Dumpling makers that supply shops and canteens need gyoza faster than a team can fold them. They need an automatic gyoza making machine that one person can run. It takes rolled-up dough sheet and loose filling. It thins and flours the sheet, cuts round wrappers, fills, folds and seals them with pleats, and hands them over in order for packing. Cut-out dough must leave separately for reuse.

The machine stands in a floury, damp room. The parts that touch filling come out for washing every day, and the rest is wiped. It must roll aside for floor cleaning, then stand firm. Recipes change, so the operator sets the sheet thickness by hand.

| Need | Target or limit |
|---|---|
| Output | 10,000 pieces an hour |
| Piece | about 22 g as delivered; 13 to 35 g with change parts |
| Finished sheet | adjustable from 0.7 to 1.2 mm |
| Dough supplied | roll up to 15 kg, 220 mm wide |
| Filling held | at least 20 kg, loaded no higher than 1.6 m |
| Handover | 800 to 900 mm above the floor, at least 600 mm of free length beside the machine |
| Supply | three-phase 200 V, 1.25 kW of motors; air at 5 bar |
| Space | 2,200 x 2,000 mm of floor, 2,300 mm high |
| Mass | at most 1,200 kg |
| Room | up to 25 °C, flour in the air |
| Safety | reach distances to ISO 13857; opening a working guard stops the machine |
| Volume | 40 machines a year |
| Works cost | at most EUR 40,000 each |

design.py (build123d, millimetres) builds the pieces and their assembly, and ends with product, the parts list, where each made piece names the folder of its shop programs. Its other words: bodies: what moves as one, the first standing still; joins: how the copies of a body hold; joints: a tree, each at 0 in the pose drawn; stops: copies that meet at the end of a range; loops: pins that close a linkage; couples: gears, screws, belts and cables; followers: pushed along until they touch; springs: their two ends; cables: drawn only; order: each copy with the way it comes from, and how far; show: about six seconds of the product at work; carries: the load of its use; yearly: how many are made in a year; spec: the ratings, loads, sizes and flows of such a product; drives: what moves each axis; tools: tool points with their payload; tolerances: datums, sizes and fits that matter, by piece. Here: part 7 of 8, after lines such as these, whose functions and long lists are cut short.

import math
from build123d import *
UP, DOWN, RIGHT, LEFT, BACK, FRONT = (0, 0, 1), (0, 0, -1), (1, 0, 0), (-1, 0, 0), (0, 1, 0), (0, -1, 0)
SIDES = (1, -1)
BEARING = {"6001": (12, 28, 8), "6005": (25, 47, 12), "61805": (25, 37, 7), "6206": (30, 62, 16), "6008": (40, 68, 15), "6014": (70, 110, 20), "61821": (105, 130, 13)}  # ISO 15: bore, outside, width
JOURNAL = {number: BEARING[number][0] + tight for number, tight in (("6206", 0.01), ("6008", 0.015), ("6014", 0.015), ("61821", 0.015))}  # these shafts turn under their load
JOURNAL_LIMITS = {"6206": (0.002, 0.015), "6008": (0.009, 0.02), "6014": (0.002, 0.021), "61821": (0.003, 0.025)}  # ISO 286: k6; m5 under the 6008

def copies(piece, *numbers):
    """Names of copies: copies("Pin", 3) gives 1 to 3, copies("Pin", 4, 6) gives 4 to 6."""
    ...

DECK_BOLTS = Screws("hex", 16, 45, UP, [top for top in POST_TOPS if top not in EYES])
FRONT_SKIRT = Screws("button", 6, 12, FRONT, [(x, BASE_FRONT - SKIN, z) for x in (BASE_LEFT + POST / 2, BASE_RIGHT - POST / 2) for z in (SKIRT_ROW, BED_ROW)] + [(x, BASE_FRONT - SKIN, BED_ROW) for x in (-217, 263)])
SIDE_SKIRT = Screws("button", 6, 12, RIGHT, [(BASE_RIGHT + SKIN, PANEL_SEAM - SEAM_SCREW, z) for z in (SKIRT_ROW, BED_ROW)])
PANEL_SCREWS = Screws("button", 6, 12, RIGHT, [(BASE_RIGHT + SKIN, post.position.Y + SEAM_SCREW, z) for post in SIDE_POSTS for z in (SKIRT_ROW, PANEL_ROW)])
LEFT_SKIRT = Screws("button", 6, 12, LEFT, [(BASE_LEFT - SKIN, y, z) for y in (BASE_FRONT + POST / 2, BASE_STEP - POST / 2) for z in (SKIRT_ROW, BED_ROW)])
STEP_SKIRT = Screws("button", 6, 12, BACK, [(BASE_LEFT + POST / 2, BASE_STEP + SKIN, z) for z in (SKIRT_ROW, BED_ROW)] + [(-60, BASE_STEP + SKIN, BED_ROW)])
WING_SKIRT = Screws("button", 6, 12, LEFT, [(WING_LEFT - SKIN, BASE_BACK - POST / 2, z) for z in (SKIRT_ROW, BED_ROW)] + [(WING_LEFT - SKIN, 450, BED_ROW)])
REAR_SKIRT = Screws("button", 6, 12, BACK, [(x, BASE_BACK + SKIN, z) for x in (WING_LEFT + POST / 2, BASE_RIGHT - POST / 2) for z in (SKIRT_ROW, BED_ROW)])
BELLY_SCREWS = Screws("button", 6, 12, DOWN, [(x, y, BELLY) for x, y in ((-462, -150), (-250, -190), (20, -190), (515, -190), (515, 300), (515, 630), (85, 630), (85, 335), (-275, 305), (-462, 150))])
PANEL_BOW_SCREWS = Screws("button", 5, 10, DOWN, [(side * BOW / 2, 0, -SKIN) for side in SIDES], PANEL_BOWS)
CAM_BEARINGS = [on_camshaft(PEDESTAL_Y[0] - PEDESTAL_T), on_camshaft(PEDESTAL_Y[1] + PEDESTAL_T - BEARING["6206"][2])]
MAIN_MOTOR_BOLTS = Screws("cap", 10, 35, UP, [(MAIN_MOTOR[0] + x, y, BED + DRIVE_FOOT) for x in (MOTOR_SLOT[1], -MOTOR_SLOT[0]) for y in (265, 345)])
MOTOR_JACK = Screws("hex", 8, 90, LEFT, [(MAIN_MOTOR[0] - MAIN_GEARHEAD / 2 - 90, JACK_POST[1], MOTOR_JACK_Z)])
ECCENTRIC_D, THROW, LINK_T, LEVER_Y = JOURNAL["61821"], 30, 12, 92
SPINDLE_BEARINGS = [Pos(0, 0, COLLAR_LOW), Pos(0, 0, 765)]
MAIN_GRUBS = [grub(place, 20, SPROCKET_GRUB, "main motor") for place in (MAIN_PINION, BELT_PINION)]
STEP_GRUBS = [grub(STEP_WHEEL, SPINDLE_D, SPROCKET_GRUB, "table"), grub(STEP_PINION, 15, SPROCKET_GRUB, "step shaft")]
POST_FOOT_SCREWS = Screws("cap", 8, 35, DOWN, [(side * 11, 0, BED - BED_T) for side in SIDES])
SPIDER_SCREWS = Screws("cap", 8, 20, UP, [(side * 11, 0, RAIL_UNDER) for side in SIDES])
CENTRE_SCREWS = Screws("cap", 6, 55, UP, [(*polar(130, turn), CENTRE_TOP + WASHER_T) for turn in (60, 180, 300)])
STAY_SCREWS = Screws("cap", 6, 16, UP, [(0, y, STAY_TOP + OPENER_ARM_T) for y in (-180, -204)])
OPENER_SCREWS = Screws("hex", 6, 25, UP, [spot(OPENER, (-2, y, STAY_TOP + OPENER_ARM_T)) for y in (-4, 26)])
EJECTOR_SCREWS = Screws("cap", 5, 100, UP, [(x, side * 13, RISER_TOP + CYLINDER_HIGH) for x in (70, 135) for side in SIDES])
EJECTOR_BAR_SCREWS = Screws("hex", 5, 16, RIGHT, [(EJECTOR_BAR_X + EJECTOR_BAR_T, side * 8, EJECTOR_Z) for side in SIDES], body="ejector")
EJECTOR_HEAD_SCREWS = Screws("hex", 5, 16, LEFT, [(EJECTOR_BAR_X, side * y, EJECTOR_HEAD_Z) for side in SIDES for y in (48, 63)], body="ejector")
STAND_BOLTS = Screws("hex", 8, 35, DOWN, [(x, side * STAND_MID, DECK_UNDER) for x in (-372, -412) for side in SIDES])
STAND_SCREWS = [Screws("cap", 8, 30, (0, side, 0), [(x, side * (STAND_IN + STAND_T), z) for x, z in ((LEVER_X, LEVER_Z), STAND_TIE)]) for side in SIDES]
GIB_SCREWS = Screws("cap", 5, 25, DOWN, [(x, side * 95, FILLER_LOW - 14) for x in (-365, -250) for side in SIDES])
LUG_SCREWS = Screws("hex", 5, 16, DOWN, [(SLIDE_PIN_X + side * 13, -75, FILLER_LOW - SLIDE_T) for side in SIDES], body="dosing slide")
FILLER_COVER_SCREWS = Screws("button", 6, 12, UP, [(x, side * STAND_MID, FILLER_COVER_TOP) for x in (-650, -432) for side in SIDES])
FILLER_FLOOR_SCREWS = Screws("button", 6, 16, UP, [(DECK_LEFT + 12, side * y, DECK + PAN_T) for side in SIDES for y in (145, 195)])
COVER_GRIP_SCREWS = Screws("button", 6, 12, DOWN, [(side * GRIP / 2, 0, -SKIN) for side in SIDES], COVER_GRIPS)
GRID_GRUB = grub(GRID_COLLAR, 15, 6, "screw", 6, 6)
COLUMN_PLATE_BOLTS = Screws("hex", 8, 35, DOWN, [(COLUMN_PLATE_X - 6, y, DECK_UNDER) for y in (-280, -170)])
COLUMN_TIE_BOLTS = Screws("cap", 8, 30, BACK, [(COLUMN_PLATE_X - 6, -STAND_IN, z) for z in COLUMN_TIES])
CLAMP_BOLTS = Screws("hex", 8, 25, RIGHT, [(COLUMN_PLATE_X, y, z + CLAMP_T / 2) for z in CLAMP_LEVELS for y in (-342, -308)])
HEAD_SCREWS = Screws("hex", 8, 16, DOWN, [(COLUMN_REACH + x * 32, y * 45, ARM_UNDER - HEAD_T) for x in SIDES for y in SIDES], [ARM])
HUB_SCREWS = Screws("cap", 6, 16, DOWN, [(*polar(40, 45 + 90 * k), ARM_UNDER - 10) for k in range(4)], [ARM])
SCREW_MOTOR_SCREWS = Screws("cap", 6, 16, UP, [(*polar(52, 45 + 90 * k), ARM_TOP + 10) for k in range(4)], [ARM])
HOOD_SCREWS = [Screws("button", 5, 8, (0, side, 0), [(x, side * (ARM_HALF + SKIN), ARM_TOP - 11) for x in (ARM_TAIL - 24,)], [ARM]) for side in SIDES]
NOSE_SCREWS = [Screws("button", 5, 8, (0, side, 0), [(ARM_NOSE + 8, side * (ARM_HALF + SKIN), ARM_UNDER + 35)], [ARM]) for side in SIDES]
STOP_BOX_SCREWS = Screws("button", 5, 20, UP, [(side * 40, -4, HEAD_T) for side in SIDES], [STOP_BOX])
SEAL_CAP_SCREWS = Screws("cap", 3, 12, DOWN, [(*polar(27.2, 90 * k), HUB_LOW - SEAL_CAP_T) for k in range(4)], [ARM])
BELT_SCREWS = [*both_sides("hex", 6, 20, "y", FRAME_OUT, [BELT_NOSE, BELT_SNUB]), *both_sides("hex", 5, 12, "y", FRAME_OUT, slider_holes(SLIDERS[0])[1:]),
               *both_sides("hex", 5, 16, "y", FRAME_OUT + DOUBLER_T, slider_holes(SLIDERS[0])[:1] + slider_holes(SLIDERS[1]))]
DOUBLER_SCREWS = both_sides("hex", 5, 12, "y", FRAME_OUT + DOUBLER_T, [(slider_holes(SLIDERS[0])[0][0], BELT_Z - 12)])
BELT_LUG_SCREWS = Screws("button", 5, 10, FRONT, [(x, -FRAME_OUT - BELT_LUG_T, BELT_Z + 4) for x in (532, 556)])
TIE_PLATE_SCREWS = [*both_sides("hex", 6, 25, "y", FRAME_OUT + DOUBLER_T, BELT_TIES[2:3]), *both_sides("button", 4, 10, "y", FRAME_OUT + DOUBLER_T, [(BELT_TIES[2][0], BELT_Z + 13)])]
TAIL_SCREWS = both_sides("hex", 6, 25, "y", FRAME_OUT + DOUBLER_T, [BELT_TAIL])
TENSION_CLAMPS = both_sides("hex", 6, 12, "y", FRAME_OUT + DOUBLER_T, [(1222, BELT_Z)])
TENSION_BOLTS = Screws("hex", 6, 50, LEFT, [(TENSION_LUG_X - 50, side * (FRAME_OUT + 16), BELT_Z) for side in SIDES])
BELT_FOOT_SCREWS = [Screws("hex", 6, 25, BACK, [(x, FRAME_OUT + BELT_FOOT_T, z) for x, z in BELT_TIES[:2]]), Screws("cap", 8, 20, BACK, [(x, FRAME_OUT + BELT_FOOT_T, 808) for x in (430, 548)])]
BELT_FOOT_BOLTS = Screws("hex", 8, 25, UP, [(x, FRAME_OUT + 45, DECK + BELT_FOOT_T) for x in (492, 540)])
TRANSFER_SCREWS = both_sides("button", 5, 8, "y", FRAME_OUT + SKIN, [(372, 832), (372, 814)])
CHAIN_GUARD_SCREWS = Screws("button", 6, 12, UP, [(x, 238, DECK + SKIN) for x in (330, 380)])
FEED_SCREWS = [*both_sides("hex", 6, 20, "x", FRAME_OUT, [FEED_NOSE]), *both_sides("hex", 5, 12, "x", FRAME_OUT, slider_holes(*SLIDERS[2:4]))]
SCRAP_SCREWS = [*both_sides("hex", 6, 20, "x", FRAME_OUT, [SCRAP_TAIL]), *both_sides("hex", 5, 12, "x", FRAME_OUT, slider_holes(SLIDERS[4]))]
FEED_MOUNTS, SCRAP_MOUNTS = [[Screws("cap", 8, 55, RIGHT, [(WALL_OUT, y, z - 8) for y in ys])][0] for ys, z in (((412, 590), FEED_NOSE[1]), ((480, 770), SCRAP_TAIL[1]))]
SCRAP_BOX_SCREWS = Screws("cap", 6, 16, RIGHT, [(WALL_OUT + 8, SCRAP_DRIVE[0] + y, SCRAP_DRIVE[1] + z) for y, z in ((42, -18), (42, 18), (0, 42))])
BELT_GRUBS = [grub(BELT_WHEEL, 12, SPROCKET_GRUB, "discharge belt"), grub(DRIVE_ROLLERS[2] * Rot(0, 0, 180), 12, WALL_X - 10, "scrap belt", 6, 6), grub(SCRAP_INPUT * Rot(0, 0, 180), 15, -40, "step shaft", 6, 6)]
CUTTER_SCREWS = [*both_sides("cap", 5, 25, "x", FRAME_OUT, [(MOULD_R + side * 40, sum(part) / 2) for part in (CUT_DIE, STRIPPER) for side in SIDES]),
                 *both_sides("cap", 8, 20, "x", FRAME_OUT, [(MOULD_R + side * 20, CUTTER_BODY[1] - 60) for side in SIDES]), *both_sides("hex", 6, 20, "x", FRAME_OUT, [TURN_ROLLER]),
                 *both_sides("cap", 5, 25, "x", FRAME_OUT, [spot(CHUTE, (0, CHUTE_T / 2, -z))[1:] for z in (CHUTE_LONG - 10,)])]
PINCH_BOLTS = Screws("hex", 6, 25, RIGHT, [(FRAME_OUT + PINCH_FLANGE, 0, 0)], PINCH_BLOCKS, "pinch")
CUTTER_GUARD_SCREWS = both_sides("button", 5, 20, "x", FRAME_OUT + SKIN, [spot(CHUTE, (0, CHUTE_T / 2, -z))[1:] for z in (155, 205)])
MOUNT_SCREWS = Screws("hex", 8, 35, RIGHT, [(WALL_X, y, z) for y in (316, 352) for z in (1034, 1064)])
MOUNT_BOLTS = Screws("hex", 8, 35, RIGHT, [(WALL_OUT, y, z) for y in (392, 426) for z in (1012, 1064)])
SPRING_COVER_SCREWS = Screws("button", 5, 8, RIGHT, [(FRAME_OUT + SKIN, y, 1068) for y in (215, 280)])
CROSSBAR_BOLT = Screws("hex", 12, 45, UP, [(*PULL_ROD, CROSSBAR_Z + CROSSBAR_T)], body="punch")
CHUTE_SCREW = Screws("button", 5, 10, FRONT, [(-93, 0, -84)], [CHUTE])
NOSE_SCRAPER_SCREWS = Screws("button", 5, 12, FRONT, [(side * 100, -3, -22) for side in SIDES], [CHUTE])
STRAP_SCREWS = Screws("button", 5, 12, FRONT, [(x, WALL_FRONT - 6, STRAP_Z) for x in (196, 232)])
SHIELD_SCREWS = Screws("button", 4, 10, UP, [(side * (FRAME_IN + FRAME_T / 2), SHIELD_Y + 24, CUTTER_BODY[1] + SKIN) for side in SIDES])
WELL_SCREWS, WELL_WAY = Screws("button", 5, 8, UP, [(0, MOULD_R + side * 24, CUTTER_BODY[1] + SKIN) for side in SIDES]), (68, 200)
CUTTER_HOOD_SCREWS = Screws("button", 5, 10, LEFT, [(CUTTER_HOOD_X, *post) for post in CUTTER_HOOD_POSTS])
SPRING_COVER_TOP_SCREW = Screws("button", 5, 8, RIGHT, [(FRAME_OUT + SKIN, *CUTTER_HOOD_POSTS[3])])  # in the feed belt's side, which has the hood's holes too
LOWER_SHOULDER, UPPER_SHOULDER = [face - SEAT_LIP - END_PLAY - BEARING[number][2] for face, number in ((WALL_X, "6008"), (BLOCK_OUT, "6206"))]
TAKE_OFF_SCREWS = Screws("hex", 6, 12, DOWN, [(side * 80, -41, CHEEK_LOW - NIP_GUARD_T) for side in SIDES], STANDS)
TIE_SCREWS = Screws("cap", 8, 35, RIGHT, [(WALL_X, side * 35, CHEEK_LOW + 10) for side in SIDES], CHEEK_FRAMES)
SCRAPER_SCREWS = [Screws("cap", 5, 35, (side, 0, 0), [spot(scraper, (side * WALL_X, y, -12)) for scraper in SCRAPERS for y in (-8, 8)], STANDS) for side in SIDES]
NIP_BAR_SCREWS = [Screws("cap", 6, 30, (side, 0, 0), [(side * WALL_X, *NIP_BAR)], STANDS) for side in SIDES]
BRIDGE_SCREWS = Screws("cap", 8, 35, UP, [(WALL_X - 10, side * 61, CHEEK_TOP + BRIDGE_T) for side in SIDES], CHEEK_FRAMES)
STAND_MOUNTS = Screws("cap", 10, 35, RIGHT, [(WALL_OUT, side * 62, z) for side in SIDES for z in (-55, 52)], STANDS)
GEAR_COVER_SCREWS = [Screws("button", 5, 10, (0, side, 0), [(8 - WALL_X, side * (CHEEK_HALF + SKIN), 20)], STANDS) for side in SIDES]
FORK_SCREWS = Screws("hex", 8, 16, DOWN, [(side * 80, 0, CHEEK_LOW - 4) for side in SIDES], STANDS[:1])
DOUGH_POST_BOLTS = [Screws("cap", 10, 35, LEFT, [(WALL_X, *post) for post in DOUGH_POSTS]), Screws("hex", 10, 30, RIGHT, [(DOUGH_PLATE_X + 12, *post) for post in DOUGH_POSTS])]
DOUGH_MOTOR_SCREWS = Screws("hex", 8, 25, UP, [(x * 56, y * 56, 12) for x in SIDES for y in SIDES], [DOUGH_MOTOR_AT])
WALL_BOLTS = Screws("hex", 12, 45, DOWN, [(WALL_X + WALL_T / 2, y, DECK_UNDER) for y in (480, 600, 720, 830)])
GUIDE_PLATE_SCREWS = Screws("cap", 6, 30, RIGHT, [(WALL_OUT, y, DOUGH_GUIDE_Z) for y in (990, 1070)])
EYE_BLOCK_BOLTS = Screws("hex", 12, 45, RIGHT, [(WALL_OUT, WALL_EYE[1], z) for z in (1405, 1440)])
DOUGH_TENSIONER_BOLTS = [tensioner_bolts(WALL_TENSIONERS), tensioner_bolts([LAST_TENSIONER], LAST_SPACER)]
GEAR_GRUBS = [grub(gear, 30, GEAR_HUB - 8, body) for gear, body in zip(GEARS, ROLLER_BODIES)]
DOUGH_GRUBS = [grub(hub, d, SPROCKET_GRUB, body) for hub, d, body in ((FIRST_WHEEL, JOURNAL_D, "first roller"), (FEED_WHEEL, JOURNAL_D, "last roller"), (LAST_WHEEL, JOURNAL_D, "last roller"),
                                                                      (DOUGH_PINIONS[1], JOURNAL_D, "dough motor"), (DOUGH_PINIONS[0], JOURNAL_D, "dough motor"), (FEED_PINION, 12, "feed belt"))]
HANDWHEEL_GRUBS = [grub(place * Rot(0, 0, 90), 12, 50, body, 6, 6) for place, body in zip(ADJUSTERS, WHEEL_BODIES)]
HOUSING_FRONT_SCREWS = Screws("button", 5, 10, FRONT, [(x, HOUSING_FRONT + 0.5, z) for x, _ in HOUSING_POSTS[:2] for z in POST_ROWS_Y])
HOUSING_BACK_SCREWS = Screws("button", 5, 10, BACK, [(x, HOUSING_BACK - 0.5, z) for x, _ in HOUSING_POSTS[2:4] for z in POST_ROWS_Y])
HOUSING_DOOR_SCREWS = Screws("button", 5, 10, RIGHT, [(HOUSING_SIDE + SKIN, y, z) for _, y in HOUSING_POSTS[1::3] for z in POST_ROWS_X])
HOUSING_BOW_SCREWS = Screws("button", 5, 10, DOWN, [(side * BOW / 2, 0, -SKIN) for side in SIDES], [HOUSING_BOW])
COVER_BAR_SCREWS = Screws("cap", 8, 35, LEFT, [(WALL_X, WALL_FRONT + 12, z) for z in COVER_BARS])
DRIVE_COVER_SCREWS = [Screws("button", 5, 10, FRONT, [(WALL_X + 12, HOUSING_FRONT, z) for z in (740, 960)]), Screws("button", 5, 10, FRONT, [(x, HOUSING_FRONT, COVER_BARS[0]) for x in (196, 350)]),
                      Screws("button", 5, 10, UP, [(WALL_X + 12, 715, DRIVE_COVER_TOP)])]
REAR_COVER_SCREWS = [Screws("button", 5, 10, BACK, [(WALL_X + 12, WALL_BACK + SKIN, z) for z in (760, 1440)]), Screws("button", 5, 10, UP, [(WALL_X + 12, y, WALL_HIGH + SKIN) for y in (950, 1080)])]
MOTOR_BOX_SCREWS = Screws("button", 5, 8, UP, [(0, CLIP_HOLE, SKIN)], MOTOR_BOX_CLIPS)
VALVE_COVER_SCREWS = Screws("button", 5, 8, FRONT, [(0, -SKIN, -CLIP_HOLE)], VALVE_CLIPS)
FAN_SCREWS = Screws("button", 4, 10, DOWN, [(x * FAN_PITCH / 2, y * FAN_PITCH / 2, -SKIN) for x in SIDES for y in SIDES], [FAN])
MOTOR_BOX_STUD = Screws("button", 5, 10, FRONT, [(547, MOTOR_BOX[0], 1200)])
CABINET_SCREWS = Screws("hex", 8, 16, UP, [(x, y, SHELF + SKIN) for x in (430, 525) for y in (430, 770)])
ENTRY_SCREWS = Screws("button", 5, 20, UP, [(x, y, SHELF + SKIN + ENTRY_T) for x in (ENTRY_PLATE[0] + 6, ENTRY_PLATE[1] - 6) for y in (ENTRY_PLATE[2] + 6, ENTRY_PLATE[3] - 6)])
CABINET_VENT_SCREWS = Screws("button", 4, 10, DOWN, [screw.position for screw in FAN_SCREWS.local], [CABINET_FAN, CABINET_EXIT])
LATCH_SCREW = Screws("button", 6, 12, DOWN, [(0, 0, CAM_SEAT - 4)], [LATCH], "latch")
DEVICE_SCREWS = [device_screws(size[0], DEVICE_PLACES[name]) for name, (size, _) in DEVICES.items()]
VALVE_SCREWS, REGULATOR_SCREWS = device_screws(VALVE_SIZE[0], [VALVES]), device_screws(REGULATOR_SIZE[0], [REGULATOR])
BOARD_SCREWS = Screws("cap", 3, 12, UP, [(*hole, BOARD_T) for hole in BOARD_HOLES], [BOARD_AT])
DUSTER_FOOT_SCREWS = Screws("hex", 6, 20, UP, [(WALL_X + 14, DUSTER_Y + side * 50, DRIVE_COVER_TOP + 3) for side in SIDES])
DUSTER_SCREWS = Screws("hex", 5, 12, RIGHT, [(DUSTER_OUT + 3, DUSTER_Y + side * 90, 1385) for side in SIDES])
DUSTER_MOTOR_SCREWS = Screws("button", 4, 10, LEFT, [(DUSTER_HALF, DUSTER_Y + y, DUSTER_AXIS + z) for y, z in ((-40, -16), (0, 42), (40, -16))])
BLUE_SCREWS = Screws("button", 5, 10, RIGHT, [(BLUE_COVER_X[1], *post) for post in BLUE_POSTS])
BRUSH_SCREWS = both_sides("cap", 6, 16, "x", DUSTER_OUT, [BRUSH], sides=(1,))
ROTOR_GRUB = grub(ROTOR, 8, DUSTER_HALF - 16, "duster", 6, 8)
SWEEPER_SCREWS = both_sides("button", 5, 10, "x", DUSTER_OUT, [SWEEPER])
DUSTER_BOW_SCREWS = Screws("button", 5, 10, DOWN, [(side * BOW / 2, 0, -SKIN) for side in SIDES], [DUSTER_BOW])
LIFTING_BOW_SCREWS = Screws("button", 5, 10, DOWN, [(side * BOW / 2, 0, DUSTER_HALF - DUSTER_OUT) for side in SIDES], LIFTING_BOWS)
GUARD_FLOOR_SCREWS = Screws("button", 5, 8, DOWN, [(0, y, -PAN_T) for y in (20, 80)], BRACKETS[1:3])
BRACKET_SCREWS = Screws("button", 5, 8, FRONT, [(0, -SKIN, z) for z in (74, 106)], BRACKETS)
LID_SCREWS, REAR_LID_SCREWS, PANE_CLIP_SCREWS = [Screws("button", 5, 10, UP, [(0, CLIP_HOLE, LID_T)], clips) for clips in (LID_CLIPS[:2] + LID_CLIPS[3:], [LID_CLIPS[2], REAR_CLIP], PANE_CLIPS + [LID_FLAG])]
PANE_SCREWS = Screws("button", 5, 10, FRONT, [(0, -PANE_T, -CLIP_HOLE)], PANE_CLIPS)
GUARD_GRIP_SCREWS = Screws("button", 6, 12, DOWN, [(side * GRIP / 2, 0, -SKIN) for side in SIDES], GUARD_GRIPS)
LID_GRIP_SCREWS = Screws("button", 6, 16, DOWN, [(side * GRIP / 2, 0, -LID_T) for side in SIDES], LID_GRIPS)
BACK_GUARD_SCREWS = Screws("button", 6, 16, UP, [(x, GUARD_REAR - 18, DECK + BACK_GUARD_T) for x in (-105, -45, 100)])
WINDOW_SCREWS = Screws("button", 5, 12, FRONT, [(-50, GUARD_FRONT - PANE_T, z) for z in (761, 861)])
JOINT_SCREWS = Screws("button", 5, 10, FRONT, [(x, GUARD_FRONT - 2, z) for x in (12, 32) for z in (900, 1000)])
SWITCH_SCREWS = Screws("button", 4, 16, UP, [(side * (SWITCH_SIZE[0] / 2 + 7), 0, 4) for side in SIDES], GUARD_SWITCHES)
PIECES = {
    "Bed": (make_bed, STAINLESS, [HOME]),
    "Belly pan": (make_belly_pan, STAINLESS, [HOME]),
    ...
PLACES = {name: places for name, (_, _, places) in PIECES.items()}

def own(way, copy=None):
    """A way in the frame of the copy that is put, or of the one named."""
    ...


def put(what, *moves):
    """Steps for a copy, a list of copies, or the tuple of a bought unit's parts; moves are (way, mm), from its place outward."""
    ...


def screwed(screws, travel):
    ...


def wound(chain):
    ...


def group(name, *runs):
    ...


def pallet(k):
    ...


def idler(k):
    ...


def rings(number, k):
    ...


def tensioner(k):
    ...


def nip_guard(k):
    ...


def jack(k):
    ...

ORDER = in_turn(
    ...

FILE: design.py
    put(DECK_BOLTS.names[4:5], (own(UP), 300), (RIGHT, 50)), put("Back guard-1", (BACK, 40), (UP, 700)), screwed(BACK_GUARD_SCREWS, 540), put("Centre post-1", (UP, 800)), screwed(POST_FOOT_SCREWS, 270), pallet(2), put("@pallet 2", (UP, 390)),
    pallet(7), put("@pallet 7", (UP, 390)),
    group("inner rail",
        put("Spider-1"), put("Inner rail-1", (UP, 20)), put("Rail stay-1", (UP, 100))),
    put("@inner rail", (LEFT, 73), (UP, 350)), screwed(SPIDER_SCREWS, 370), pallet(3), put("@pallet 3", (UP, 390)), pallet(4), put("@pallet 4", (UP, 390)),
    put("Centre cover-1", (UP, 350)),
    group("drive cover",
        put("Drive cover-1"), put("Grommet 32-8", (FRONT, 30)), put("Guard switch-9", (FRONT, 20)), screwed(SWITCH_SCREWS.names[16:18], 40), put(copies("Nut M4", 2), (BACK, 510))),
    put("@drive cover", (UP, 500)),
    group("dough unit",
        put("Wall-1"), put("Grommet 32-7", (RIGHT, 30)), put("Cover bar-1", (RIGHT, 20)), screwed(COVER_BAR_SCREWS.names[0:1], 40), put("Cover bar-2", (RIGHT, 200)),
        screwed(COVER_BAR_SCREWS.names[1:2], 50),
        group("roller stand 2",
            put("Stand tie-2"), put("Roller cheek-3", (RIGHT, 20)), screwed(TIE_SCREWS.names[4:6], 50),
            group("bottom roller 2",
                put("Lower roller-2"), put(rings("6008", 3), (RIGHT, 140)), put(rings("6008", 4), (LEFT, 80))),
            put("@bottom roller 2", (LEFT, 420)), put("Roller cheek-4", (LEFT, 80)), screwed(TIE_SCREWS.names[6:8], 90),
            group("top roller 2",
                put("Upper roller-2"), put(rings("6206", 5), (RIGHT, 30)), put(rings("6206", 6), (LEFT, 80)),
                group("block 3",
                    put("Bearing block-3"), put("Gap screw-3", (UP, 50))),
                put("@block 3", (RIGHT, 40)),
                group("block 4",
                    put("Bearing block-4"), put("Gap screw-4", (UP, 50))),
                put("@block 4", (LEFT, 80))),
            put("@top roller 2", (UP, 160)), put("Scraper-3", (FRONT, 100)), screwed(SCRAPER_SCREWS[0].names[4:6], 140), screwed(SCRAPER_SCREWS[1].names[4:6], 90),
            put("Scraper-4", (FRONT, 30)), screwed(SCRAPER_SCREWS[0].names[6:8], 140), screwed(SCRAPER_SCREWS[1].names[6:8], 90), put("Nip bar-2", (BACK, 50)),
            screwed(NIP_BAR_SCREWS[1].names[1:2], 90), put("Bridge-2", (UP, 100)), screwed(BRIDGE_SCREWS.names[4:8], 110), put("Handwheel-3", (UP, 80)),
            screwed(HANDWHEEL_GRUBS[2], 80), put("Handwheel-4", (UP, 90)), screwed(HANDWHEEL_GRUBS[3], 80), put("Key 8x7x36-5", (own(RIGHT), 86), (FRONT, 90)),
            put("Roller gear-2", (LEFT, 60)), screwed(GEAR_GRUBS[1], 100), put("Key 8x7x36-7", (own(RIGHT), 20), (LEFT, 90)), put("Roller gear-4", (LEFT, 60)),
            put(GEAR_GRUBS[3], (own(UP), 69), (FRONT, 80)), put("Gear cover-2", (LEFT, 80)), screwed(GEAR_COVER_SCREWS[0].names[1:2], 20),
            screwed(GEAR_COVER_SCREWS[1].names[1:2], 20), put(["Guard switch-5", "Guard switch-7"], (UP, 90)), screwed(SWITCH_SCREWS.names[8:10] + SWITCH_SCREWS.names[12:14], 100),
            put("Takeoff plate-2", (FRONT, 70)), screwed(TAKE_OFF_SCREWS.names[2:4], 30)),
        put("@roller stand 2", (LEFT, 120)), screwed(NIP_BAR_SCREWS[0].names[1:2], 250), screwed(STAND_MOUNTS.names[4:8], 240),

        group("roller stand 1",
            put("Stand tie-1"), put("Roller cheek-1", (RIGHT, 20)), screwed(TIE_SCREWS.names[0:2], 50),
            group("bottom roller 1",
                put("Lower roller-1"), put(rings("6008", 1), (RIGHT, 140)), put(rings("6008", 2), (LEFT, 80))),
            put("@bottom roller 1", (LEFT, 420)), put("Roller cheek-2", (LEFT, 80)), screwed(TIE_SCREWS.names[2:4], 90),
            group("top roller 1",
                put("Upper roller-1"), put(rings("6206", 3), (RIGHT, 30)), put(rings("6206", 4), (LEFT, 80)),
                group("block 1",
                    put("Bearing block-1"), put("Gap screw-1", (UP, 50))),
                put("@block 1", (RIGHT, 40)),
                group("block 2",
                    put("Bearing block-2"), put("Gap screw-2", (UP, 50))),
                put("@block 2", (LEFT, 80))),
            put("@top roller 1", (UP, 160)), put("Scraper-1", (FRONT, 100)), screwed(SCRAPER_SCREWS[0].names[0:2], 140), screwed(SCRAPER_SCREWS[1].names[0:2], 90),
            put("Scraper-2", (FRONT, 30)), screwed(SCRAPER_SCREWS[0].names[2:4], 140), screwed(SCRAPER_SCREWS[1].names[2:4], 90), put("Nip bar-1", (BACK, 50)),
            screwed(NIP_BAR_SCREWS[1].names[0:1], 90), put("Bridge-1", (UP, 100)), screwed(BRIDGE_SCREWS.names[0:4], 110), put("Handwheel-1", (UP, 80)),
            screwed(HANDWHEEL_GRUBS[0], 80), put("Handwheel-2", (UP, 90)), screwed(HANDWHEEL_GRUBS[1], 80), put("Key 8x7x36-4", (own(RIGHT), 87), (FRONT, 90)),
            put("Roller gear-1", (LEFT, 60)), screwed(GEAR_GRUBS[0], 100), put("Key 8x7x36-6", (own(RIGHT), 20), (LEFT, 90)), put("Roller gear-3", (LEFT, 60)),
            put(GEAR_GRUBS[2], (own(UP), 70), (FRONT, 80)), put("Gear cover-1", (LEFT, 80)), screwed(GEAR_COVER_SCREWS[0].names[0:1], 20),
            screwed(GEAR_COVER_SCREWS[1].names[0:1], 20), put(["Guard switch-4", "Guard switch-6"], (UP, 90)), screwed(SWITCH_SCREWS.names[6:8] + SWITCH_SCREWS.names[10:12], 100),
            put("Takeoff plate-1", (FRONT, 70)), screwed(TAKE_OFF_SCREWS.names[0:2], 30)),
        put("@roller stand 1", (LEFT, 480)), screwed(NIP_BAR_SCREWS[0].names[0:1], 250), screwed(STAND_MOUNTS.names[0:4], 240), put("Belt spacer-3", (LEFT, 360)),
        group("scrap conveyor",
            put("Scrap side-1"), put("Slider bed-5", (LEFT, 20)), screwed(SCRAP_SCREWS[2], 30), idler(4), put("@idler 4", (LEFT, 240)), screwed(SCRAP_SCREWS[0], 30),
            put(("Bearing 6001 outer-15", "Bearing 6001 inner-15"), (RIGHT, 20)), put("Drive roller-3", (LEFT, 340)), put("Scrap belt-1", (LEFT, 240)),
            put("Scrap side-2", (LEFT, 20)), screwed(SCRAP_SCREWS[1], 30), screwed(SCRAP_SCREWS[3], 30), put(("Bearing 6001 outer-18", "Bearing 6001 inner-18"), (LEFT, 20))),
        put("@scrap conveyor", (LEFT, 430)), screwed(SCRAP_MOUNTS.names[0:1], 260), put("Belt spacer-4", (DOWN, 210)), screwed(SCRAP_MOUNTS.names[1:2], 260),
        put(("Scrap gearbox-1", "Scrap gearbox output-1", "Scrap gearbox input-1"), (RIGHT, 240)), screwed(SCRAP_BOX_SCREWS, 220), screwed(BELT_GRUBS[1], 700),
        group("cutter",
            put("Cutter cheek-1"), put("Pinch spring-1", (DOWN, 19), (RIGHT, 20)), put("Pinch block-1", (RIGHT, 20)), put("Cutter mount-1", (RIGHT, 40)), screwed(MOUNT_SCREWS, 50), put("Cutter body-1", (LEFT, 20)), screwed(CUTTER_SCREWS[2], 60),
            put(copies("Punch bush", 2), (DOWN, 140)), put(copies("Punch bush", 3, 4), (UP, 110)), put(copies("Punch shaft", 2), (UP, 290)), put(copies("Punch", 2), (DOWN, 60)),
            put("Stripper-1", (LEFT, 240)), screwed(CUTTER_SCREWS[0].names[2:4], 60), put("Cutting die-1", (LEFT, 240)),
            screwed(CUTTER_SCREWS[0].names[0:2], 60), put(copies("Punch nozzle", 2), (own(DOWN), 70)), idler(5), put("@idler 5", (LEFT, 240)), screwed(CUTTER_SCREWS[4], 60), idler(6), put("@idler 6", (LEFT, 240)),
            screwed(PINCH_BOLTS.names[0:1], 60),
            group("chute",
                put("Chute-1"), put("Loop sensor-1", (own(UP), 50)), put("Sensor nut M18-1", (own(UP), 40)), put("Nose scraper-1", (FRONT, 20)), screwed(NOSE_SCRAPER_SCREWS, 30), screwed(CHUTE_SCREW, 30)),
            put("@chute", (LEFT, 260)), screwed(CUTTER_SCREWS[6], 60),
            group("cutter cheek",
                put("Cutter cheek-2"), put("Pinch spring-2", (DOWN, 19), (LEFT, 20))),
            put("@cutter cheek", (LEFT, 30)), put("Pinch block-2", (LEFT, 30)), screwed(PINCH_BOLTS.names[1:2], 40), screwed(CUTTER_SCREWS[1], 40), screwed(CUTTER_SCREWS[3], 40),
            put(copies("Pull dowel", 33, 40), (own(DOWN), 60)),
            screwed(CUTTER_SCREWS[5], 40), screwed(CUTTER_SCREWS[7], 40), put("Well cover-1", (UP, 150), (BACK, 260)), screwed(WELL_SCREWS, 220), put("Grommet 12-4", (UP, 220)),
            put(copies("Punch spring", 2), (UP, 210)),
            put("Cutter guard-1", (FRONT, 90)), screwed(CUTTER_GUARD_SCREWS[0], 60), screwed(CUTTER_GUARD_SCREWS[1], 40),
            put("Cutter shield-1", (UP, 220)), screwed(SHIELD_SCREWS, 230)),
        put("@cutter", (LEFT, 370)), screwed(MOUNT_BOLTS, 240),
        group("feed conveyor",
            put("Feed side-1"), put("Slider bed-3", (LEFT, 20)), screwed(FEED_SCREWS[2].names[0:2], 30), put("Slider bed-4", (LEFT, 240)), screwed(FEED_SCREWS[2].names[2:4], 30),
            idler(3), put("@idler 3", (LEFT, 240)), screwed(FEED_SCREWS[0], 30), put(("Bearing 6001 outer-14", "Bearing 6001 inner-14"), (RIGHT, 20)),
            put("Drive roller-2", (LEFT, 340)), put("Feed belt-1", (LEFT, 240)), put("Feed side-2", (LEFT, 20)), screwed(FEED_SCREWS[1], 30), screwed(FEED_SCREWS[3], 30),
            put(("Bearing 6001 outer-17", "Bearing 6001 inner-17"), (LEFT, 20)), put(("Air valve-1", "Air valve knob-1"), (RIGHT, 110))),
        put("@feed conveyor", (LEFT, 430)), put("Belt spacer-1", (UP, 310)), screwed(FEED_MOUNTS.names[0:1], 260), put("Belt spacer-2", (UP, 310)),
        screwed(FEED_MOUNTS.names[1:2], 260), put("Dough guide-1", (LEFT, 360)), screwed(GUIDE_PLATE_SCREWS, 240), put("Feed pinion-1", (RIGHT, 200)),
        screwed(DOUGH_GRUBS[5], 610), put("Key 12x8-3", (own(RIGHT), 20), (RIGHT, 200)), put("Feed wheel-1", (RIGHT, 200)), screwed(DOUGH_GRUBS[1], 570),
        put(copies("Key 12x8", 4, 5), (own(RIGHT), 20), (RIGHT, 200)), put("Dough sprocket-3", (RIGHT, 160)), screwed(DOUGH_GRUBS[2], 570), put(copies("Key 12x8", 2), (own(RIGHT), 20), (RIGHT, 200)),
        put([tensioner(3), tensioner(4)], (RIGHT, 200)), screwed(DOUGH_TENSIONER_BOLTS[0], 200), put("First wheel-1", (RIGHT, 200)), screwed(DOUGH_GRUBS[0], 570),
        put("Chain spacer-1", (RIGHT, 200)), put(tensioner(5), (RIGHT, 200)), screwed(DOUGH_TENSIONER_BOLTS[1], 220), put("Motor post-1", (RIGHT, 200)), screwed(DOUGH_POST_BOLTS[0].names[0:1], 400),
        put("Motor post-2", (RIGHT, 200)), screwed(DOUGH_POST_BOLTS[0].names[1:2], 400), put("Motor post-3", (RIGHT, 200)), screwed(DOUGH_POST_BOLTS[0].names[2:3], 400),
        group("dough motor",
            put("Motor plate-1"), put(("Dough motor-1", "Dough motor shaft-1"), (RIGHT, 100)), screwed(DOUGH_MOTOR_SCREWS, 110), put(copies("Key 12x8", 6, 7), (own(RIGHT), 130)),
            put("Dough sprocket-2", (LEFT, 90)), screwed(DOUGH_GRUBS[3], 100), put(copies("Key 12x8", 8, 9), (own(RIGHT), 130)), put("Dough sprocket-1", (LEFT, 50)),
            screwed(DOUGH_GRUBS[4], 100)),
        put("@dough motor", (RIGHT, 200)), screwed(DOUGH_POST_BOLTS[1], 330), wound("Feed chain-1"), wound("First chain-1"), wound("Last chain-1"),
        put("Roll fork-1", (DOWN, 480)), screwed(FORK_SCREWS, 490), put("Eye block-1", (UP, 260)), screwed(EYE_BLOCK_BOLTS, 430), put("Eye bolt-3", (UP, 140))),
    put("@dough unit", (LEFT, 31), (BACK, 800)), screwed(WALL_BOLTS.names[0:2], 580), put(WALL_BOLTS.names[2:3], (own(UP), 269), (FRONT, 1190)),
    put(WALL_BOLTS.names[3:4], (own(UP), 269), (FRONT, 1300)), screwed(DRIVE_COVER_SCREWS[0], 840), screwed(DRIVE_COVER_SCREWS[1], 840),
    screwed(DRIVE_COVER_SCREWS[2], 260), put("Step shaft-1", (DOWN, 730)), screwed(BELT_GRUBS[2], 380),
    group("belly pan",
        put("Belly pan-1"), put("Grommet 32-9", (DOWN, 30))),
    put("@belly pan", (DOWN, 30), (RIGHT, 1100)), screwed(BELLY_SCREWS, 250), put(("Castor fork-1", "Castor wheel-1"), (DOWN, 30)),
    put(("Castor fork-2", "Castor wheel-2"), (DOWN, 170)), put(("Castor fork-3", "Castor wheel-3"), (DOWN, 170)), put(("Castor fork-4", "Castor wheel-4"), (DOWN, 170)),
    put(("Castor fork-5", "Castor wheel-5"), (DOWN, 170)), jack(1), put("@jack 1", (DOWN, 240)), jack(2), put("@jack 2", (DOWN, 240)), jack(3),
    put("@jack 3", (DOWN, 240)), jack(4), put("@jack 4", (DOWN, 240)), jack(5), put("@jack 5", (DOWN, 240)), put("Nut M16-1", (own(UP), 207), (BACK, 1620)),
    put("Nut M16-2", (own(UP), 155), (FRONT, 200)), put("Nut M16-3", (own(UP), 207), (RIGHT, 90)), put("Nut M16-4", (own(UP), 207), (RIGHT, 920)),
    put("Nut M16-5", (own(UP), 207), (RIGHT, 500)),
    group("main motor",
        put(("Main motor-1", "Main motor shaft-1")), put("Key 6x6-1", (own(RIGHT), 110)), put("Belt pinion-1", (FRONT, 80)), screwed(MAIN_GRUBS[1], 90),
        put("Key 6x6x36-1", (own(RIGHT), 110)), put("Main pinion-1", (FRONT, 50)), screwed(MAIN_GRUBS[0], 90)),
    put("@main motor", (RIGHT, 300)), put(MAIN_MOTOR_BOLTS.names[0:1], (own(UP), 188), (FRONT, 740)), put(MAIN_MOTOR_BOLTS.names[1:2], (own(UP), 188), (FRONT, 820)),
    put(MAIN_MOTOR_BOLTS.names[2:3], (own(UP), 100), (FRONT, 740)), put(MAIN_MOTOR_BOLTS.names[3:4], (own(UP), 100), (FRONT, 820)), wound("Main chain-1"),
    group("motor jack",
        put(MOTOR_JACK), put("Nut M8-1", (RIGHT, 90))),
    put("@motor jack", (LEFT, 80), (BACK, 60), (UP, 20), (BACK, 1100)),
    put(copies("Eye bolt", 2), (UP, 940)), pallet(1), put("@pallet 1", (UP, 770)), put("Pallet screw-1", (DOWN, 95), (FRONT, 480)),
    put("Pallet screw-2", (DOWN, 95), (FRONT, 630)), put("Pallet screw-3", (DOWN, 95), (RIGHT, 600)), put("Pallet screw-4", (DOWN, 95), (own(FRONT), 580)), pallet(5),
    put("@pallet 5", (UP, 790)), put("Pallet screw-5", (DOWN, 71), (FRONT, 480)), pallet(6), put("@pallet 6", (UP, 790)),
    put("Pallet screw-6", (DOWN, 71), (own(BACK), 580)), put("Pallet screw-7", (DOWN, 71), (RIGHT, 600)), pallet(8), put("@pallet 8", (UP, 790)),
    put("Pallet screw-8", (DOWN, 95), (FRONT, 330)), put("Washer M6-1", (RIGHT, 530)), put(CENTRE_SCREWS.names[0:1], (own(UP), 66), (RIGHT, 520)),
    put("Washer M6-2", (UP, 700)), screwed(CENTRE_SCREWS.names[1:2], 750), put("Washer M6-3", (UP, 700)), screwed(CENTRE_SCREWS.names[2:3], 750),
    group("opener",
        put("Opener arm-1"), put("Die opener-1", (DOWN, 20)), screwed(OPENER_SCREWS, 40)),
    put("@opener", (UP, 680)), screwed(STAY_SCREWS, 650),
    group("ejector",
        put(("Ejector cylinder-1", "Ejector rods-1")),
        group("ejector bar",
            put("Ejector bar-1"), put("Ejector head-1", (RIGHT, 20)), screwed(EJECTOR_HEAD_SCREWS.names[0:2], 30), put("Ejector head-2", (RIGHT, 40)),
            screwed(EJECTOR_HEAD_SCREWS.names[2:4], 30)),
        put("@ejector bar", (RIGHT, 20)), screwed(EJECTOR_BAR_SCREWS, 60)),
    put("Ejector riser-1", (UP, 720)), put("@ejector", (UP, 700)), screwed(EJECTOR_SCREWS, 750),
    group("filler",
        put("Filler block-1"), put("Auger bush-1", (UP, 20)),
        group("dosing slide",
            put("Dosing slide-1"), put("Slide lug-1", (UP, 20)), screwed(LUG_SCREWS, 30)),
        put("@dosing slide", (DOWN, 30)), put("Gib-1", (DOWN, 20)), screwed([GIB_SCREWS.names[0], GIB_SCREWS.names[2]], 40), put("Gib-2", (DOWN, 30)),
        screwed([GIB_SCREWS.names[1], GIB_SCREWS.names[3]], 40),
        group("pistons",
            put("Crosshead-1"), put("Steady-1", (RIGHT, 30)), put(copies("Dose screw", 2), (LEFT, 100)), put(copies("Nut M10", 6), (own(UP), 160)),
            group("piston 1",
                put("Piston-1"), put("Piston seal-1", (RIGHT, 80))),
            put("@piston 1", (RIGHT, 140)),
            group("piston 2",
                put("Piston-2"), put("Piston seal-2", (RIGHT, 80))),
            put("@piston 2", (RIGHT, 140))),
        put("@pistons", (LEFT, 270)),
        group("filler front",
            put("Filler front-1"), put(copies("Front seal", 2), (LEFT, 20))),
        put("@filler front", (RIGHT, 20)), put(copies("Star knob M8", 2), (RIGHT, 60)), put("Lever roller-1", (FRONT, 60)), put("Lever roller-2", (BACK, 60)),
        group("lever 1",
            put("Lever-1"), put("Lever bush-1", (BACK, 20))),
        put("@lever 1", (BACK, 30)), put("Lever shaft-1", (FRONT, 220)),
        group("lever 2",
            put("Lever-2"), put("Lever bush-2", (FRONT, 20))),
        put("@lever 2", (FRONT, 30)), put("Filler stand-1", (BACK, 20)), screwed(STAND_SCREWS[0].names[0:1], 50), put("Lever shaft-2", (FRONT, 220)),
        screwed(STAND_SCREWS[0].names[1:2], 50), put("Filler stand-2", (FRONT, 20)), screwed(STAND_SCREWS[1], 50), put("Column plate-1", (FRONT, 40)),
        put(COLUMN_TIE_BOLTS, (own(UP), 190), (RIGHT, 170)), put("Column clamp-1", (LEFT, 330)), screwed(CLAMP_BOLTS.names[0:2], 180), put("Column clamp-2", (LEFT, 330)),
        screwed(CLAMP_BOLTS.names[2:4], 180)),
    put("@filler", (UP, 1090)), put(STAND_BOLTS.names[0:1], (own(UP), 139), (LEFT, 310)), put(STAND_BOLTS.names[1:2], (own(UP), 132), (FRONT, 360)),
    put(STAND_BOLTS.names[2:3], (own(UP), 138), (LEFT, 270)), put(STAND_BOLTS.names[3:4], (own(UP), 134), (FRONT, 360)),
    put(COLUMN_PLATE_BOLTS.names[0:1], (own(UP), 271), (FRONT, 190)), put(COLUMN_PLATE_BOLTS.names[1:2], (own(UP), 218), (FRONT, 300)), put("Rod pin-1", (BACK, 1240)),
    put("Rod pin-2", (FRONT, 175), (RIGHT, 1080)), put("Step pinion-1", (DOWN, 194), (FRONT, 910)), screwed(STEP_GRUBS[1], 870), wound("Step chain-1"),
    put("Crossbar-1", (UP, 67), (RIGHT, 780)), screwed(CROSSBAR_BOLT, 430), put("Thin nut M16-1", (own(UP), 59), (RIGHT, 550)),
    put("Thin nut M16-2", (own(UP), 59), (RIGHT, 640)), put("Air elbow-1", (UP, 33), (LEFT, 730)), put("Air elbow-2", (UP, 33), (LEFT, 640)),
    put("Spring cover-1", (RIGHT, 12), (FRONT, 34), (RIGHT, 450)), screwed(SPRING_COVER_SCREWS, 470), screwed(SPRING_COVER_TOP_SCREW, 470),
    put("Strap-1", (FRONT, 830)), screwed(STRAP_SCREWS, 850),
    group("discharge conveyor",
        put("Discharge side-1"), put(copies("Axle", 7, 9), (FRONT, 240)), put("Tie plate-1", (BACK, 20)), screwed(TIE_PLATE_SCREWS[0], 40), screwed(TIE_PLATE_SCREWS[2], 40), put("Axle-10", (FRONT, 240)),
        screwed(BELT_SCREWS[0].names[1:2], 30), put("Snub roller-1", (FRONT, 240)), put("Doubler-1", (BACK, 20)), screwed(DOUBLER_SCREWS[0], 30), put("Slider bed-1", (FRONT, 240)), screwed(BELT_SCREWS[2], 30),
        screwed(BELT_SCREWS[4].names[0:1], 30), put("Slider bed-2", (FRONT, 240)), screwed(BELT_SCREWS[4].names[1:3], 30), idler(1), put("@idler 1", (FRONT, 240)),
        screwed(BELT_SCREWS[0].names[0:1], 40), idler(2), put("@idler 2", (FRONT, 240)), put(("Bearing 6001 outer-13", "Bearing 6001 inner-13"), (BACK, 30)),
        put("Drive roller-1", (FRONT, 340)), put("Discharge belt-1", (FRONT, 240)), put("Discharge side-2", (FRONT, 20)), screwed(BELT_SCREWS[1], 30),
        screwed(BELT_SCREWS[3], 30), put(("Bearing 6001 outer-16", "Bearing 6001 inner-16"), (FRONT, 20)), put("Doubler-2", (FRONT, 20)), screwed(BELT_SCREWS[5], 30),
        screwed(DOUBLER_SCREWS[1], 30), put("Tie plate-2", (FRONT, 20)), screwed(TIE_PLATE_SCREWS[1], 40), screwed(TIE_PLATE_SCREWS[3], 40),
        put("Belt scraper-1", (DOWN, 30)), put(copies("Small knob", 2, 3), (own(UP), 40)), put("Belt lug-1", (FRONT, 30)), screwed(BELT_LUG_SCREWS, 40),
        put("Tension post-1", (BACK, 110)), put("Tension post-2", (FRONT, 20)), put("Tension plate-1", (BACK, 100)), screwed(TAIL_SCREWS[0], 120),
        screwed(TENSION_CLAMPS[0], 110), screwed(TENSION_BOLTS.names[0:1], 860), put("Tension plate-2", (FRONT, 30)), screwed(TAIL_SCREWS[1], 60),
        screwed(TENSION_CLAMPS[1], 50), screwed(TENSION_BOLTS.names[1:2], 860), put(("Belt knob-1", "Belt knob cap-1"), (FRONT, 60)),
        put(("Belt knob-2", "Belt knob cap-2"), (FRONT, 60)), put("Belt foot-1", (BACK, 100)), screwed(BELT_FOOT_SCREWS[0], 110), screwed(BELT_FOOT_SCREWS[1], 110),
        put("Transfer chute-1", (UP, 110)), screwed(TRANSFER_SCREWS[0], 110), screwed(TRANSFER_SCREWS[1], 50), put("Belt wheel-1", (BACK, 40)), screwed(BELT_GRUBS[0], 60)),
    put("@discharge conveyor", (RIGHT, 16), (UP, 910)), screwed(BELT_FOOT_BOLTS, 910), wound("Belt chain-1"),
    group("chain guard",
        put("Chain guard-1"), put("Chain guard back-1", (DOWN, 130))),
    put("@chain guard", (UP, 900)), screwed(CHAIN_GUARD_SCREWS, 910),
    group("duster",
        put("Duster side-1"), put(copies("Duster wall", 2), (LEFT, 300)), put("Duster side-2", (LEFT, 20)), put("Duster rotor-1", (DOWN, 130)),
        put("Rotor stub-1", (LEFT, 30)), put(("Duster motor-1", "Duster motor shaft-1"), (RIGHT, 40)), put(DUSTER_MOTOR_SCREWS.names[0:1], (own(UP), 289), (DOWN, 90)),
        put(DUSTER_MOTOR_SCREWS.names[1:2], (own(UP), 289), (UP, 170)), put(DUSTER_MOTOR_SCREWS.names[2:3], (own(UP), 289), (DOWN, 90)), screwed(ROTOR_GRUB, 90),
        put("Duster brush-1", (DOWN, 90)), screwed(SWEEPER_SCREWS[0], 80), screwed(SWEEPER_SCREWS[1], 30), put("Green bar-1", (FRONT, 30)), screwed(BRUSH_SCREWS[0], 80), put("Small knob-1", (LEFT, 30)), put("Bow handle-5", (RIGHT, 60)),
        put(LIFTING_BOW_SCREWS.names[0:2], (own(UP), 290), (UP, 50)), put("Bow handle-6", (LEFT, 20)), put(LIFTING_BOW_SCREWS.names[2:4], (own(UP), 287), (UP, 50)),
        put("Duster foot-1", (RIGHT, 60)), screwed(DUSTER_SCREWS, 110), put(copies("Cover post", 2), (RIGHT, 120))),
    put("@duster", (UP, 250)), put(DUSTER_FOOT_SCREWS.names[0:1], (own(UP), 59), (FRONT, 1020)), put(DUSTER_FOOT_SCREWS.names[1:2], (own(UP), 59), (FRONT, 920)),
    put("Grommet 12-1", (UP, 87), (RIGHT, 1110)),
    group("blue cover",
        put("Blue cover-1"), put("Grommet 12-2", (UP, 150), (LEFT, 50))),
    put("@blue cover", (RIGHT, 1130)), screwed(BLUE_SCREWS, 1070),
    group("duster lid",
        put("Duster lid-1"), put("Bow handle-4", (UP, 20)), screwed(DUSTER_BOW_SCREWS, 30)),
    put("@duster lid", (UP, 20)),
    group("housing back",
        put("Housing back-1"), put("Grommet 50-1", (FRONT, 20))),
    put("@housing back", (BACK, 261), (DOWN, 1350)), screwed(HOUSING_BACK_SCREWS, 470),
    group("rear cover",
        put("Rear cover-1"), put("Rear cover cheek-1", (FRONT, 20)),
        group("motor box floor",
            put("Motor box floor-1"), put("Filter fan-1", (DOWN, 20)), screwed(FAN_SCREWS, 260), screwed(MOTOR_BOX_STUD, 20), put("Nut M5-7", (BACK, 220))),
        put("@motor box floor", (RIGHT, 290)), put("Motor box half-1", (RIGHT, 290)), put(copies("Angle clip", 4), (RIGHT, 30)),
        put(copies("Air box half", 2), (RIGHT, 290)), put("Grommet 50-2", (BACK, 224), (RIGHT, 170)),
        group("valve plate",
            put("Valve plate-1"), put(copies("Angle clip", 5, 6), (RIGHT, 30)), put("Grommet 50-3", (LEFT, 20))),
        put("@valve plate", (RIGHT, 40)), put("Grommet 20-2", (UP, 20)), put(("Stop body-3", "Stop head-3"), (UP, 40)), put("Panel nut-8", (DOWN, 40), (LEFT, 110))),
    put("@rear cover", (BACK, 6), (RIGHT, 1150)), screwed(REAR_COVER_SCREWS[0], 20), screwed(REAR_COVER_SCREWS[1], 190), put("Valve island-1", (RIGHT, 760)),
    screwed(VALVE_SCREWS, 760), put("Air regulator-1", (RIGHT, 760)), screwed(REGULATOR_SCREWS, 760), put("Valve cover-1", (RIGHT, 760)),
    screwed(VALVE_COVER_SCREWS, 860), put("Motor box end-1", (RIGHT, 740)), screwed(MOTOR_BOX_SCREWS, 740),
    group("cabinet",
        put("Cabinet-1"), put("Cabinet roof-1", (UP, 20)), put("Cabinet floor-1", (DOWN, 20)), put("Chassis-1", (RIGHT, 190)), put("Latch keeper-1", (RIGHT, 50)), put(copies("Lower hinge", 2), (BACK, 20)), put("Earth stud-1", (RIGHT, 180)),
        put("Earth tag-1", (RIGHT, 170)), put("Earth nut-1", (RIGHT, 170)), put("Door seal-1", (RIGHT, 20)),
        put(["Filter fan-2", "Exit filter-1"], (BACK, 20)), put(CABINET_VENT_SCREWS, (own(UP), 30), (RIGHT, 180))),
    put("@cabinet", (UP, 650)), put(CABINET_SCREWS.names[0:2], (own(UP), 300), (RIGHT, 880)), put(CABINET_SCREWS.names[2:4], (own(UP), 300), (RIGHT, 790)),
    put("Entry plate-1", (UP, 20), (RIGHT, 910)), put(ENTRY_SCREWS, (own(UP), 300), (RIGHT, 900)), put("Breaker-1", (RIGHT, 910)), screwed(DEVICE_SCREWS[0], 910), put("Inverter-1", (RIGHT, 910)), screwed(DEVICE_SCREWS[1].names[0:2], 910),

    put("Inverter-2", (RIGHT, 910)), screwed(DEVICE_SCREWS[1].names[2:4], 910), put("Inverter-3", (RIGHT, 910)), screwed(DEVICE_SCREWS[1].names[4:6], 910),
    put("Power supply-1", (RIGHT, 910)), screwed(DEVICE_SCREWS[2], 910), put("Controller-1", (RIGHT, 910)), screwed(DEVICE_SCREWS[3], 910),
    put("Safety relay-1", (RIGHT, 910)), screwed(DEVICE_SCREWS[4], 910), put("Contactor-1", (RIGHT, 910)), screwed(DEVICE_SCREWS[5].names[0:2], 910),
    put("Contactor-2", (RIGHT, 910)), screwed(DEVICE_SCREWS[5].names[2:4], 910), put("Terminal rail-1", (RIGHT, 910)), screwed(DEVICE_SCREWS[6], 910),
    put(copies("Board spacer", 4), (RIGHT, 910)), put("Valve board-1", (RIGHT, 900)), screwed(BOARD_SCREWS, 910), put("Speed dial-1", (FRONT, 860)),
    put("Dough dial-1", (FRONT, 860)), put("Panel nut-6", (own(DOWN), 120), (RIGHT, 860)), put("Panel nut-7", (own(DOWN), 300), (RIGHT, 850)),
    put("Gland-3", (BACK, 206), (UP, 590)), put("Lock nut-1", (own(UP), 300), (RIGHT, 800)),
    group("door",
        put("Cabinet door-1"), put("Door end-1", (DOWN, 20)), put("Door end-2", (UP, 20)), put(copies("Upper hinge", 2), (BACK, 20)), put("Earth stud-3", (LEFT, 40)), put("White lamp-1", (RIGHT, 40)), put("Green lamp-1", (RIGHT, 50)),
        put("Isolator-1", (RIGHT, 120)), put(("Stop body-1", "Stop head-1"), (RIGHT, 80)), put(("Latch-1", "Latch handle-1"), (RIGHT, 100)),
        put(copies("Panel nut", 5), (own(DOWN), 110)), put("Latch cam-1", (LEFT, 70)), screwed(LATCH_SCREW, 70), put("Earth tag-3", (LEFT, 100)),
        put("Earth nut-3", (LEFT, 100))),
    put("@door", (UP, 30), (RIGHT, 900)), put("Housing front-1", (RIGHT, 930)), put(HOUSING_FRONT_SCREWS.names[0:1], (own(UP), 144), (UP, 1010)),
    screwed(HOUSING_FRONT_SCREWS.names[1:2], 840), put(HOUSING_FRONT_SCREWS.names[2:3], (own(UP), 232), (RIGHT, 760)), screwed(HOUSING_FRONT_SCREWS.names[3:4], 840),
    group("housing door",
        put("Housing door-1"), put("Bow handle-3", (RIGHT, 20)), screwed(HOUSING_BOW_SCREWS, 20)),
    put("@housing door", (RIGHT, 740)), screwed(HOUSING_DOOR_SCREWS, 740), put("Inner skirt-1", (DOWN, 294), (LEFT, 700)), screwed(STEP_SKIRT, 980),
    screwed(WING_SKIRT, 710), put("Rear skirt-1", (BACK, 470)), screwed(REAR_SKIRT, 480), put("Left skirt-1", (DOWN, 690)), screwed(LEFT_SKIRT, 170),
    put("Side skirt-1", (RIGHT, 730)), screwed(SIDE_SKIRT, 740),
    group("access panel",
        put("Access panel-1"), put("Bow handle-1", (RIGHT, 20)), screwed(PANEL_BOW_SCREWS.names[0:2], 20), put("Bow handle-2", (RIGHT, 50)),
        screwed(PANEL_BOW_SCREWS.names[2:4], 20)),
    put("@access panel", (RIGHT, 740)), screwed(PANEL_SCREWS, 740),
    group("guard floor",
        put("Guard floor-1"), put(["Grommet 20-3", "Grommet 32-10"], (UP, 30))),
    put("@guard floor", (DOWN, 20), (FRONT, 130)), screwed(GUARD_FLOOR_SCREWS, 720),
    group("front skirt",
        put("Front skirt-1"), put(("Air cock-1", "Air cock knob-1"), (FRONT, 20)), put("Lock nut-2", (own(UP), 20))),
    put("@front skirt", (FRONT, 130)), screwed(FRONT_SKIRT, 130),
    group("table guard",
        put("Table guard-1"), put(copies("Angle clip", 7, 8), (BACK, 170)), put("Grip-3", (LEFT, 90)), screwed(GUARD_GRIP_SCREWS.names[0:2], 180), put("Grip-4", (FRONT, 90)),
        screwed(GUARD_GRIP_SCREWS.names[2:4], 250), put("Window-1", (FRONT, 20)), screwed(WINDOW_SCREWS, 20), put("Joint plate-1", (FRONT, 20)), screwed(JOINT_SCREWS, 30),
        put(copies("Nut M5", 6), (own(UP), 240))),
    put("@table guard", (UP, 130), (FRONT, 340)), put(BRACKET_SCREWS.names[0:1], (own(UP), 96), (UP, 980)), put(BRACKET_SCREWS.names[1:2], (own(UP), 96), (UP, 950)),
    screwed(BRACKET_SCREWS.names[2:8], 230),
    group("side guard",
        put("Side guard-1"), put("Grip-5", (RIGHT, 20)), screwed(GUARD_GRIP_SCREWS.names[4:6], 30), put("Angle clip-10", (LEFT, 30))),
    put("@side guard", (UP, 1060)), screwed(BRACKET_SCREWS.names[8:10], 910),
    group("rear guard",
        put("Rear guard-1"), put("Angle clip-9", (FRONT, 130)), put("Angle clip-13", (UP, 40))),
    put("@rear guard", (LEFT, 6), (BACK, 1120)), screwed(BRACKET_SCREWS.names[10:12], 980),
    group("rear lid",
        put("Rear lid-1"), put("Grommet 12-5", (UP, 20)), put(copies("Guard switch", 10, 11), (UP, 20)), screwed(SWITCH_SCREWS.names[18:], 40), put(copies("Nut M4", 3, 6), (DOWN, 20))),
    put("@rear lid", (UP, 14), (LEFT, 64), (BACK, 1220)), screwed(REAR_LID_SCREWS, 740), put(copies("Cover post", 3, 6), (LEFT, 560)),
    group("cutter hood",
        put("Cutter hood-1"), put("Cutter hood top-1", (UP, 20))),
    put("@cutter hood", (UP, 22), ((-0.76, 0.65, 0), 800)), screwed(CUTTER_HOOD_SCREWS, 480),
    group("lid",
        put("Lid-1"), put("Grip-6", (UP, 20)), screwed(LID_GRIP_SCREWS.names[0:2], 30), put("Grip-7", (UP, 50)), screwed(LID_GRIP_SCREWS.names[2:4], 30),
        put("Angle clip-11", (DOWN, 20)), screwed(PANE_CLIP_SCREWS.names[0:1], 60), put("Angle clip-12", (DOWN, 30)), screwed(PANE_CLIP_SCREWS.names[1:2], 60),
        put("Angle clip-14", (DOWN, 30)), screwed(PANE_CLIP_SCREWS.names[2:3], 60), put("Pane-1", (RIGHT, 20)), screwed(PANE_SCREWS, 30)),
    put("@lid", (UP, 45), (FRONT, 840)), screwed(LID_SCREWS, 740), put("Filler floor-1", (LEFT, 180)), screwed(FILLER_FLOOR_SCREWS, 1050),
    group("filler cover",
        put("Filler cover-1"), put("Filler cover back-1", (LEFT, 20)), put("Grip-1", (UP, 20)), screwed(COVER_GRIP_SCREWS.names[0:2], 360), put("Grip-2", (UP, 50)),
        screwed(COVER_GRIP_SCREWS.names[2:4], 360)),
    put("@filler cover", (UP, 1050)), screwed(FILLER_COVER_SCREWS, 720), put(copies("Hopper stud", 2), (own(UP), 760)),
    group("manifold",
        put("Manifold-1"), put("Manifold seal-1", (DOWN, 20)), put("Manifold seal-2", (UP, 20))),
    put("@manifold", (UP, 750)), put("Hopper seat-1", (UP, 720)), put("Seat seal-1", (UP, 710)),
    group("hopper",
        put("Hopper flange-1"), put("Hopper-1", (UP, 20))),
    put("@hopper", (UP, 700)), put("Star knob M10-1", (UP, 21), (LEFT, 400)), put("Star knob M10-2", (UP, 21), (FRONT, 390)),
    group("filling screw",
        put("Screw shaft-1"), put("Auger-1", (DOWN, 20)), put(copies("Stirrer", 2), (own(RIGHT), 60))),
    put("@filling screw", (UP, 780)), put("Hopper grid-1", (UP, 360)), put("Grid collar-1", (UP, 350)), put(GRID_GRUB, (own(UP), 40), (UP, 360)),
    group("arm",
        put("Arm-1"), put("Arm end-1", (FRONT, 40)), put("Grommet 20-1", (UP, 20)),
        group("screw hub",
            put("Screw hub-1"),
            group("screw spindle",
                put("Screw spindle-1"), put(rings("6005", 1), (UP, 120)), put("Shaft circlip-1", (UP, 110))),
            put("@screw spindle", (DOWN, 140)), put("Bore circlip-1", (DOWN, 70)), put("Screw seal-1", (DOWN, 60)), put("Seal cap-1", (DOWN, 60)), screwed(SEAL_CAP_SCREWS, 60)),
        put("@screw hub", (DOWN, 70)), screwed(HUB_SCREWS, 150),
        group("screw motor",
            put(("Screw motor-1", "Screw motor shaft-1")), put("Key 5x5-1", (own(RIGHT), 60))),
        put("@screw motor", (UP, 50)), screwed(SCREW_MOTOR_SCREWS, 220),
        group("column",
            put("Column-1"), put("Column head-1", (UP, 20)), put("Grommet 12-3", (own(DOWN), 110)), put("Grommet 40-1", (DOWN, 20))),
        put("@column", (DOWN, 140)), screwed(HEAD_SCREWS, 1020),
        group("stop box",
            put("Stop box-1"), put(("Stop body-2", "Stop head-2"), (own(UP), 40))),
        put("@stop box", (DOWN, 1000)), screwed(STOP_BOX_SCREWS, 300), put(copies("Gland", 2), (own(UP), 80)),
        group("hood",
            put("Hood top-1"), put("Hood front-1", (DOWN, 20)), put("Hood side-1", (FRONT, 180)), put("Hood side-2", (LEFT, 80))),
        put("@hood", (UP, 280)), screwed(NOSE_SCREWS[0], 20), screwed(NOSE_SCREWS[1], 150), put("Arm lid-1", (own(RIGHT), 340)), screwed(HOOD_SCREWS[0], 110),
        screwed(HOOD_SCREWS[1], 70), put("Coupling sleeve-1", (DOWN, 930)), put("Detent pin-2", (own(UP), 60), (LEFT, 400))),
    put("@arm", (UP, 1050)), put("Detent pin-1", (own(UP), 60), (LEFT, 400)), put("Dog screw-1", (FRONT, 100)), put("Column lever-1", (FRONT, 100)),
    nip_guard(1), put("@nip guard 1", (BACK, 140)), nip_guard(2), put("@nip guard 2", (BACK, 70), (UP, 830)), put(copies("Outfeed guard", 2), (FRONT, 40), (UP, 700)),
    put(copies("Star knob M8", 3, 10), (UP, 520)), put("Roll spindle-1", (UP, 990)))


def journals(number, *heights, x=0):
    """The limits of a shaft's seats for a bearing, about their drawn size."""
    limits = [round(BEARING[number][0] + limit - JOURNAL[number], 3) for limit in JOURNAL_LIMITS[number]]
    return {"features": [{"at": [x, 0, z], "d": JOURNAL[number], "size": limits} for z in heights]}


JOURNAL_TOLERANCES = {
    "Camshaft": journals("6206", 0, *[bearing.position.Y + BEARING["6206"][2] / 2 for bearing in CAM_BEARINGS]),
    "Eccentric": journals("61821", 0, x=THROW),
    "Spindle": journals("6014", *[bearing.position.Z + BEARING["6014"][2] / 2 for bearing in SPINDLE_BEARINGS]),
    "Lower roller": journals("6008", *[side * (LOWER_SHOULDER + BEARING["6008"][2] / 2) for side in SIDES]),
    "Upper roller": journals("6206", *[side * (UPPER_SHOULDER + BEARING["6206"][2] / 2) for side in SIDES]),
}


if __name__ == "__main__":
    shapes = {name: make() for name, (make, _, _) in PIECES.items()}
    assembly = Compound(children=[
        *[place * shapes["Bed"] for place in PLACES["Bed"]],  # Bed
        *[place * shapes["Belly pan"] for place in PLACES["Belly pan"]],  # Belly pan
        *[place * shapes["Corner post"] for place in PLACES["Corner post"]],  # Corner post
        *[place * shapes["Side post"] for place in PLACES["Side post"]],  # Side post
        *[place * shapes["Jack post"] for place in PLACES["Jack post"]],  # Jack post
        *[place * shapes["Dowel"] for place in PLACES["Dowel"]],  # Dowel
        *[place * shapes["Diamond pin"] for place in PLACES["Diamond pin"]],  # Diamond pin
        *[place * shapes["Leg cap"] for place in PLACES["Leg cap"]],  # Leg cap
        *[place * shapes["Leg"] for place in PLACES["Leg"]],  # Leg
        *[place * shapes["Foot plate"] for place in PLACES["Foot plate"]],  # Foot plate
        *[place * shapes["Gusset"] for place in PLACES["Gusset"]],  # Gusset
        *[place * shapes["Castor fork"] for place in PLACES["Castor fork"]],  # Castor fork
        *[place * shapes["Castor wheel"] for place in PLACES["Castor wheel"]],  # Castor wheel
        *[place * shapes["Nut M16"] for place in PLACES["Nut M16"]],  # Nut M16
        *[place * shapes["Deck"] for place in PLACES["Deck"]],  # Deck
        *[place * shapes["Deck pan"] for place in PLACES["Deck pan"]],  # Deck pan
        *[place * shapes["Eye bolt"] for place in PLACES["Eye bolt"]],  # Eye bolt
        *[place * shapes["Front skirt"] for place in PLACES["Front skirt"]],  # Front skirt
        *[place * shapes["Side skirt"] for place in PLACES["Side skirt"]],  # Side skirt
        *[place * shapes["Access panel"] for place in PLACES["Access panel"]],  # Access panel
        *[place * shapes["Left skirt"] for place in PLACES["Left skirt"]],  # Left skirt
        *[place * shapes["Inner skirt"] for place in PLACES["Inner skirt"]],  # Inner skirt
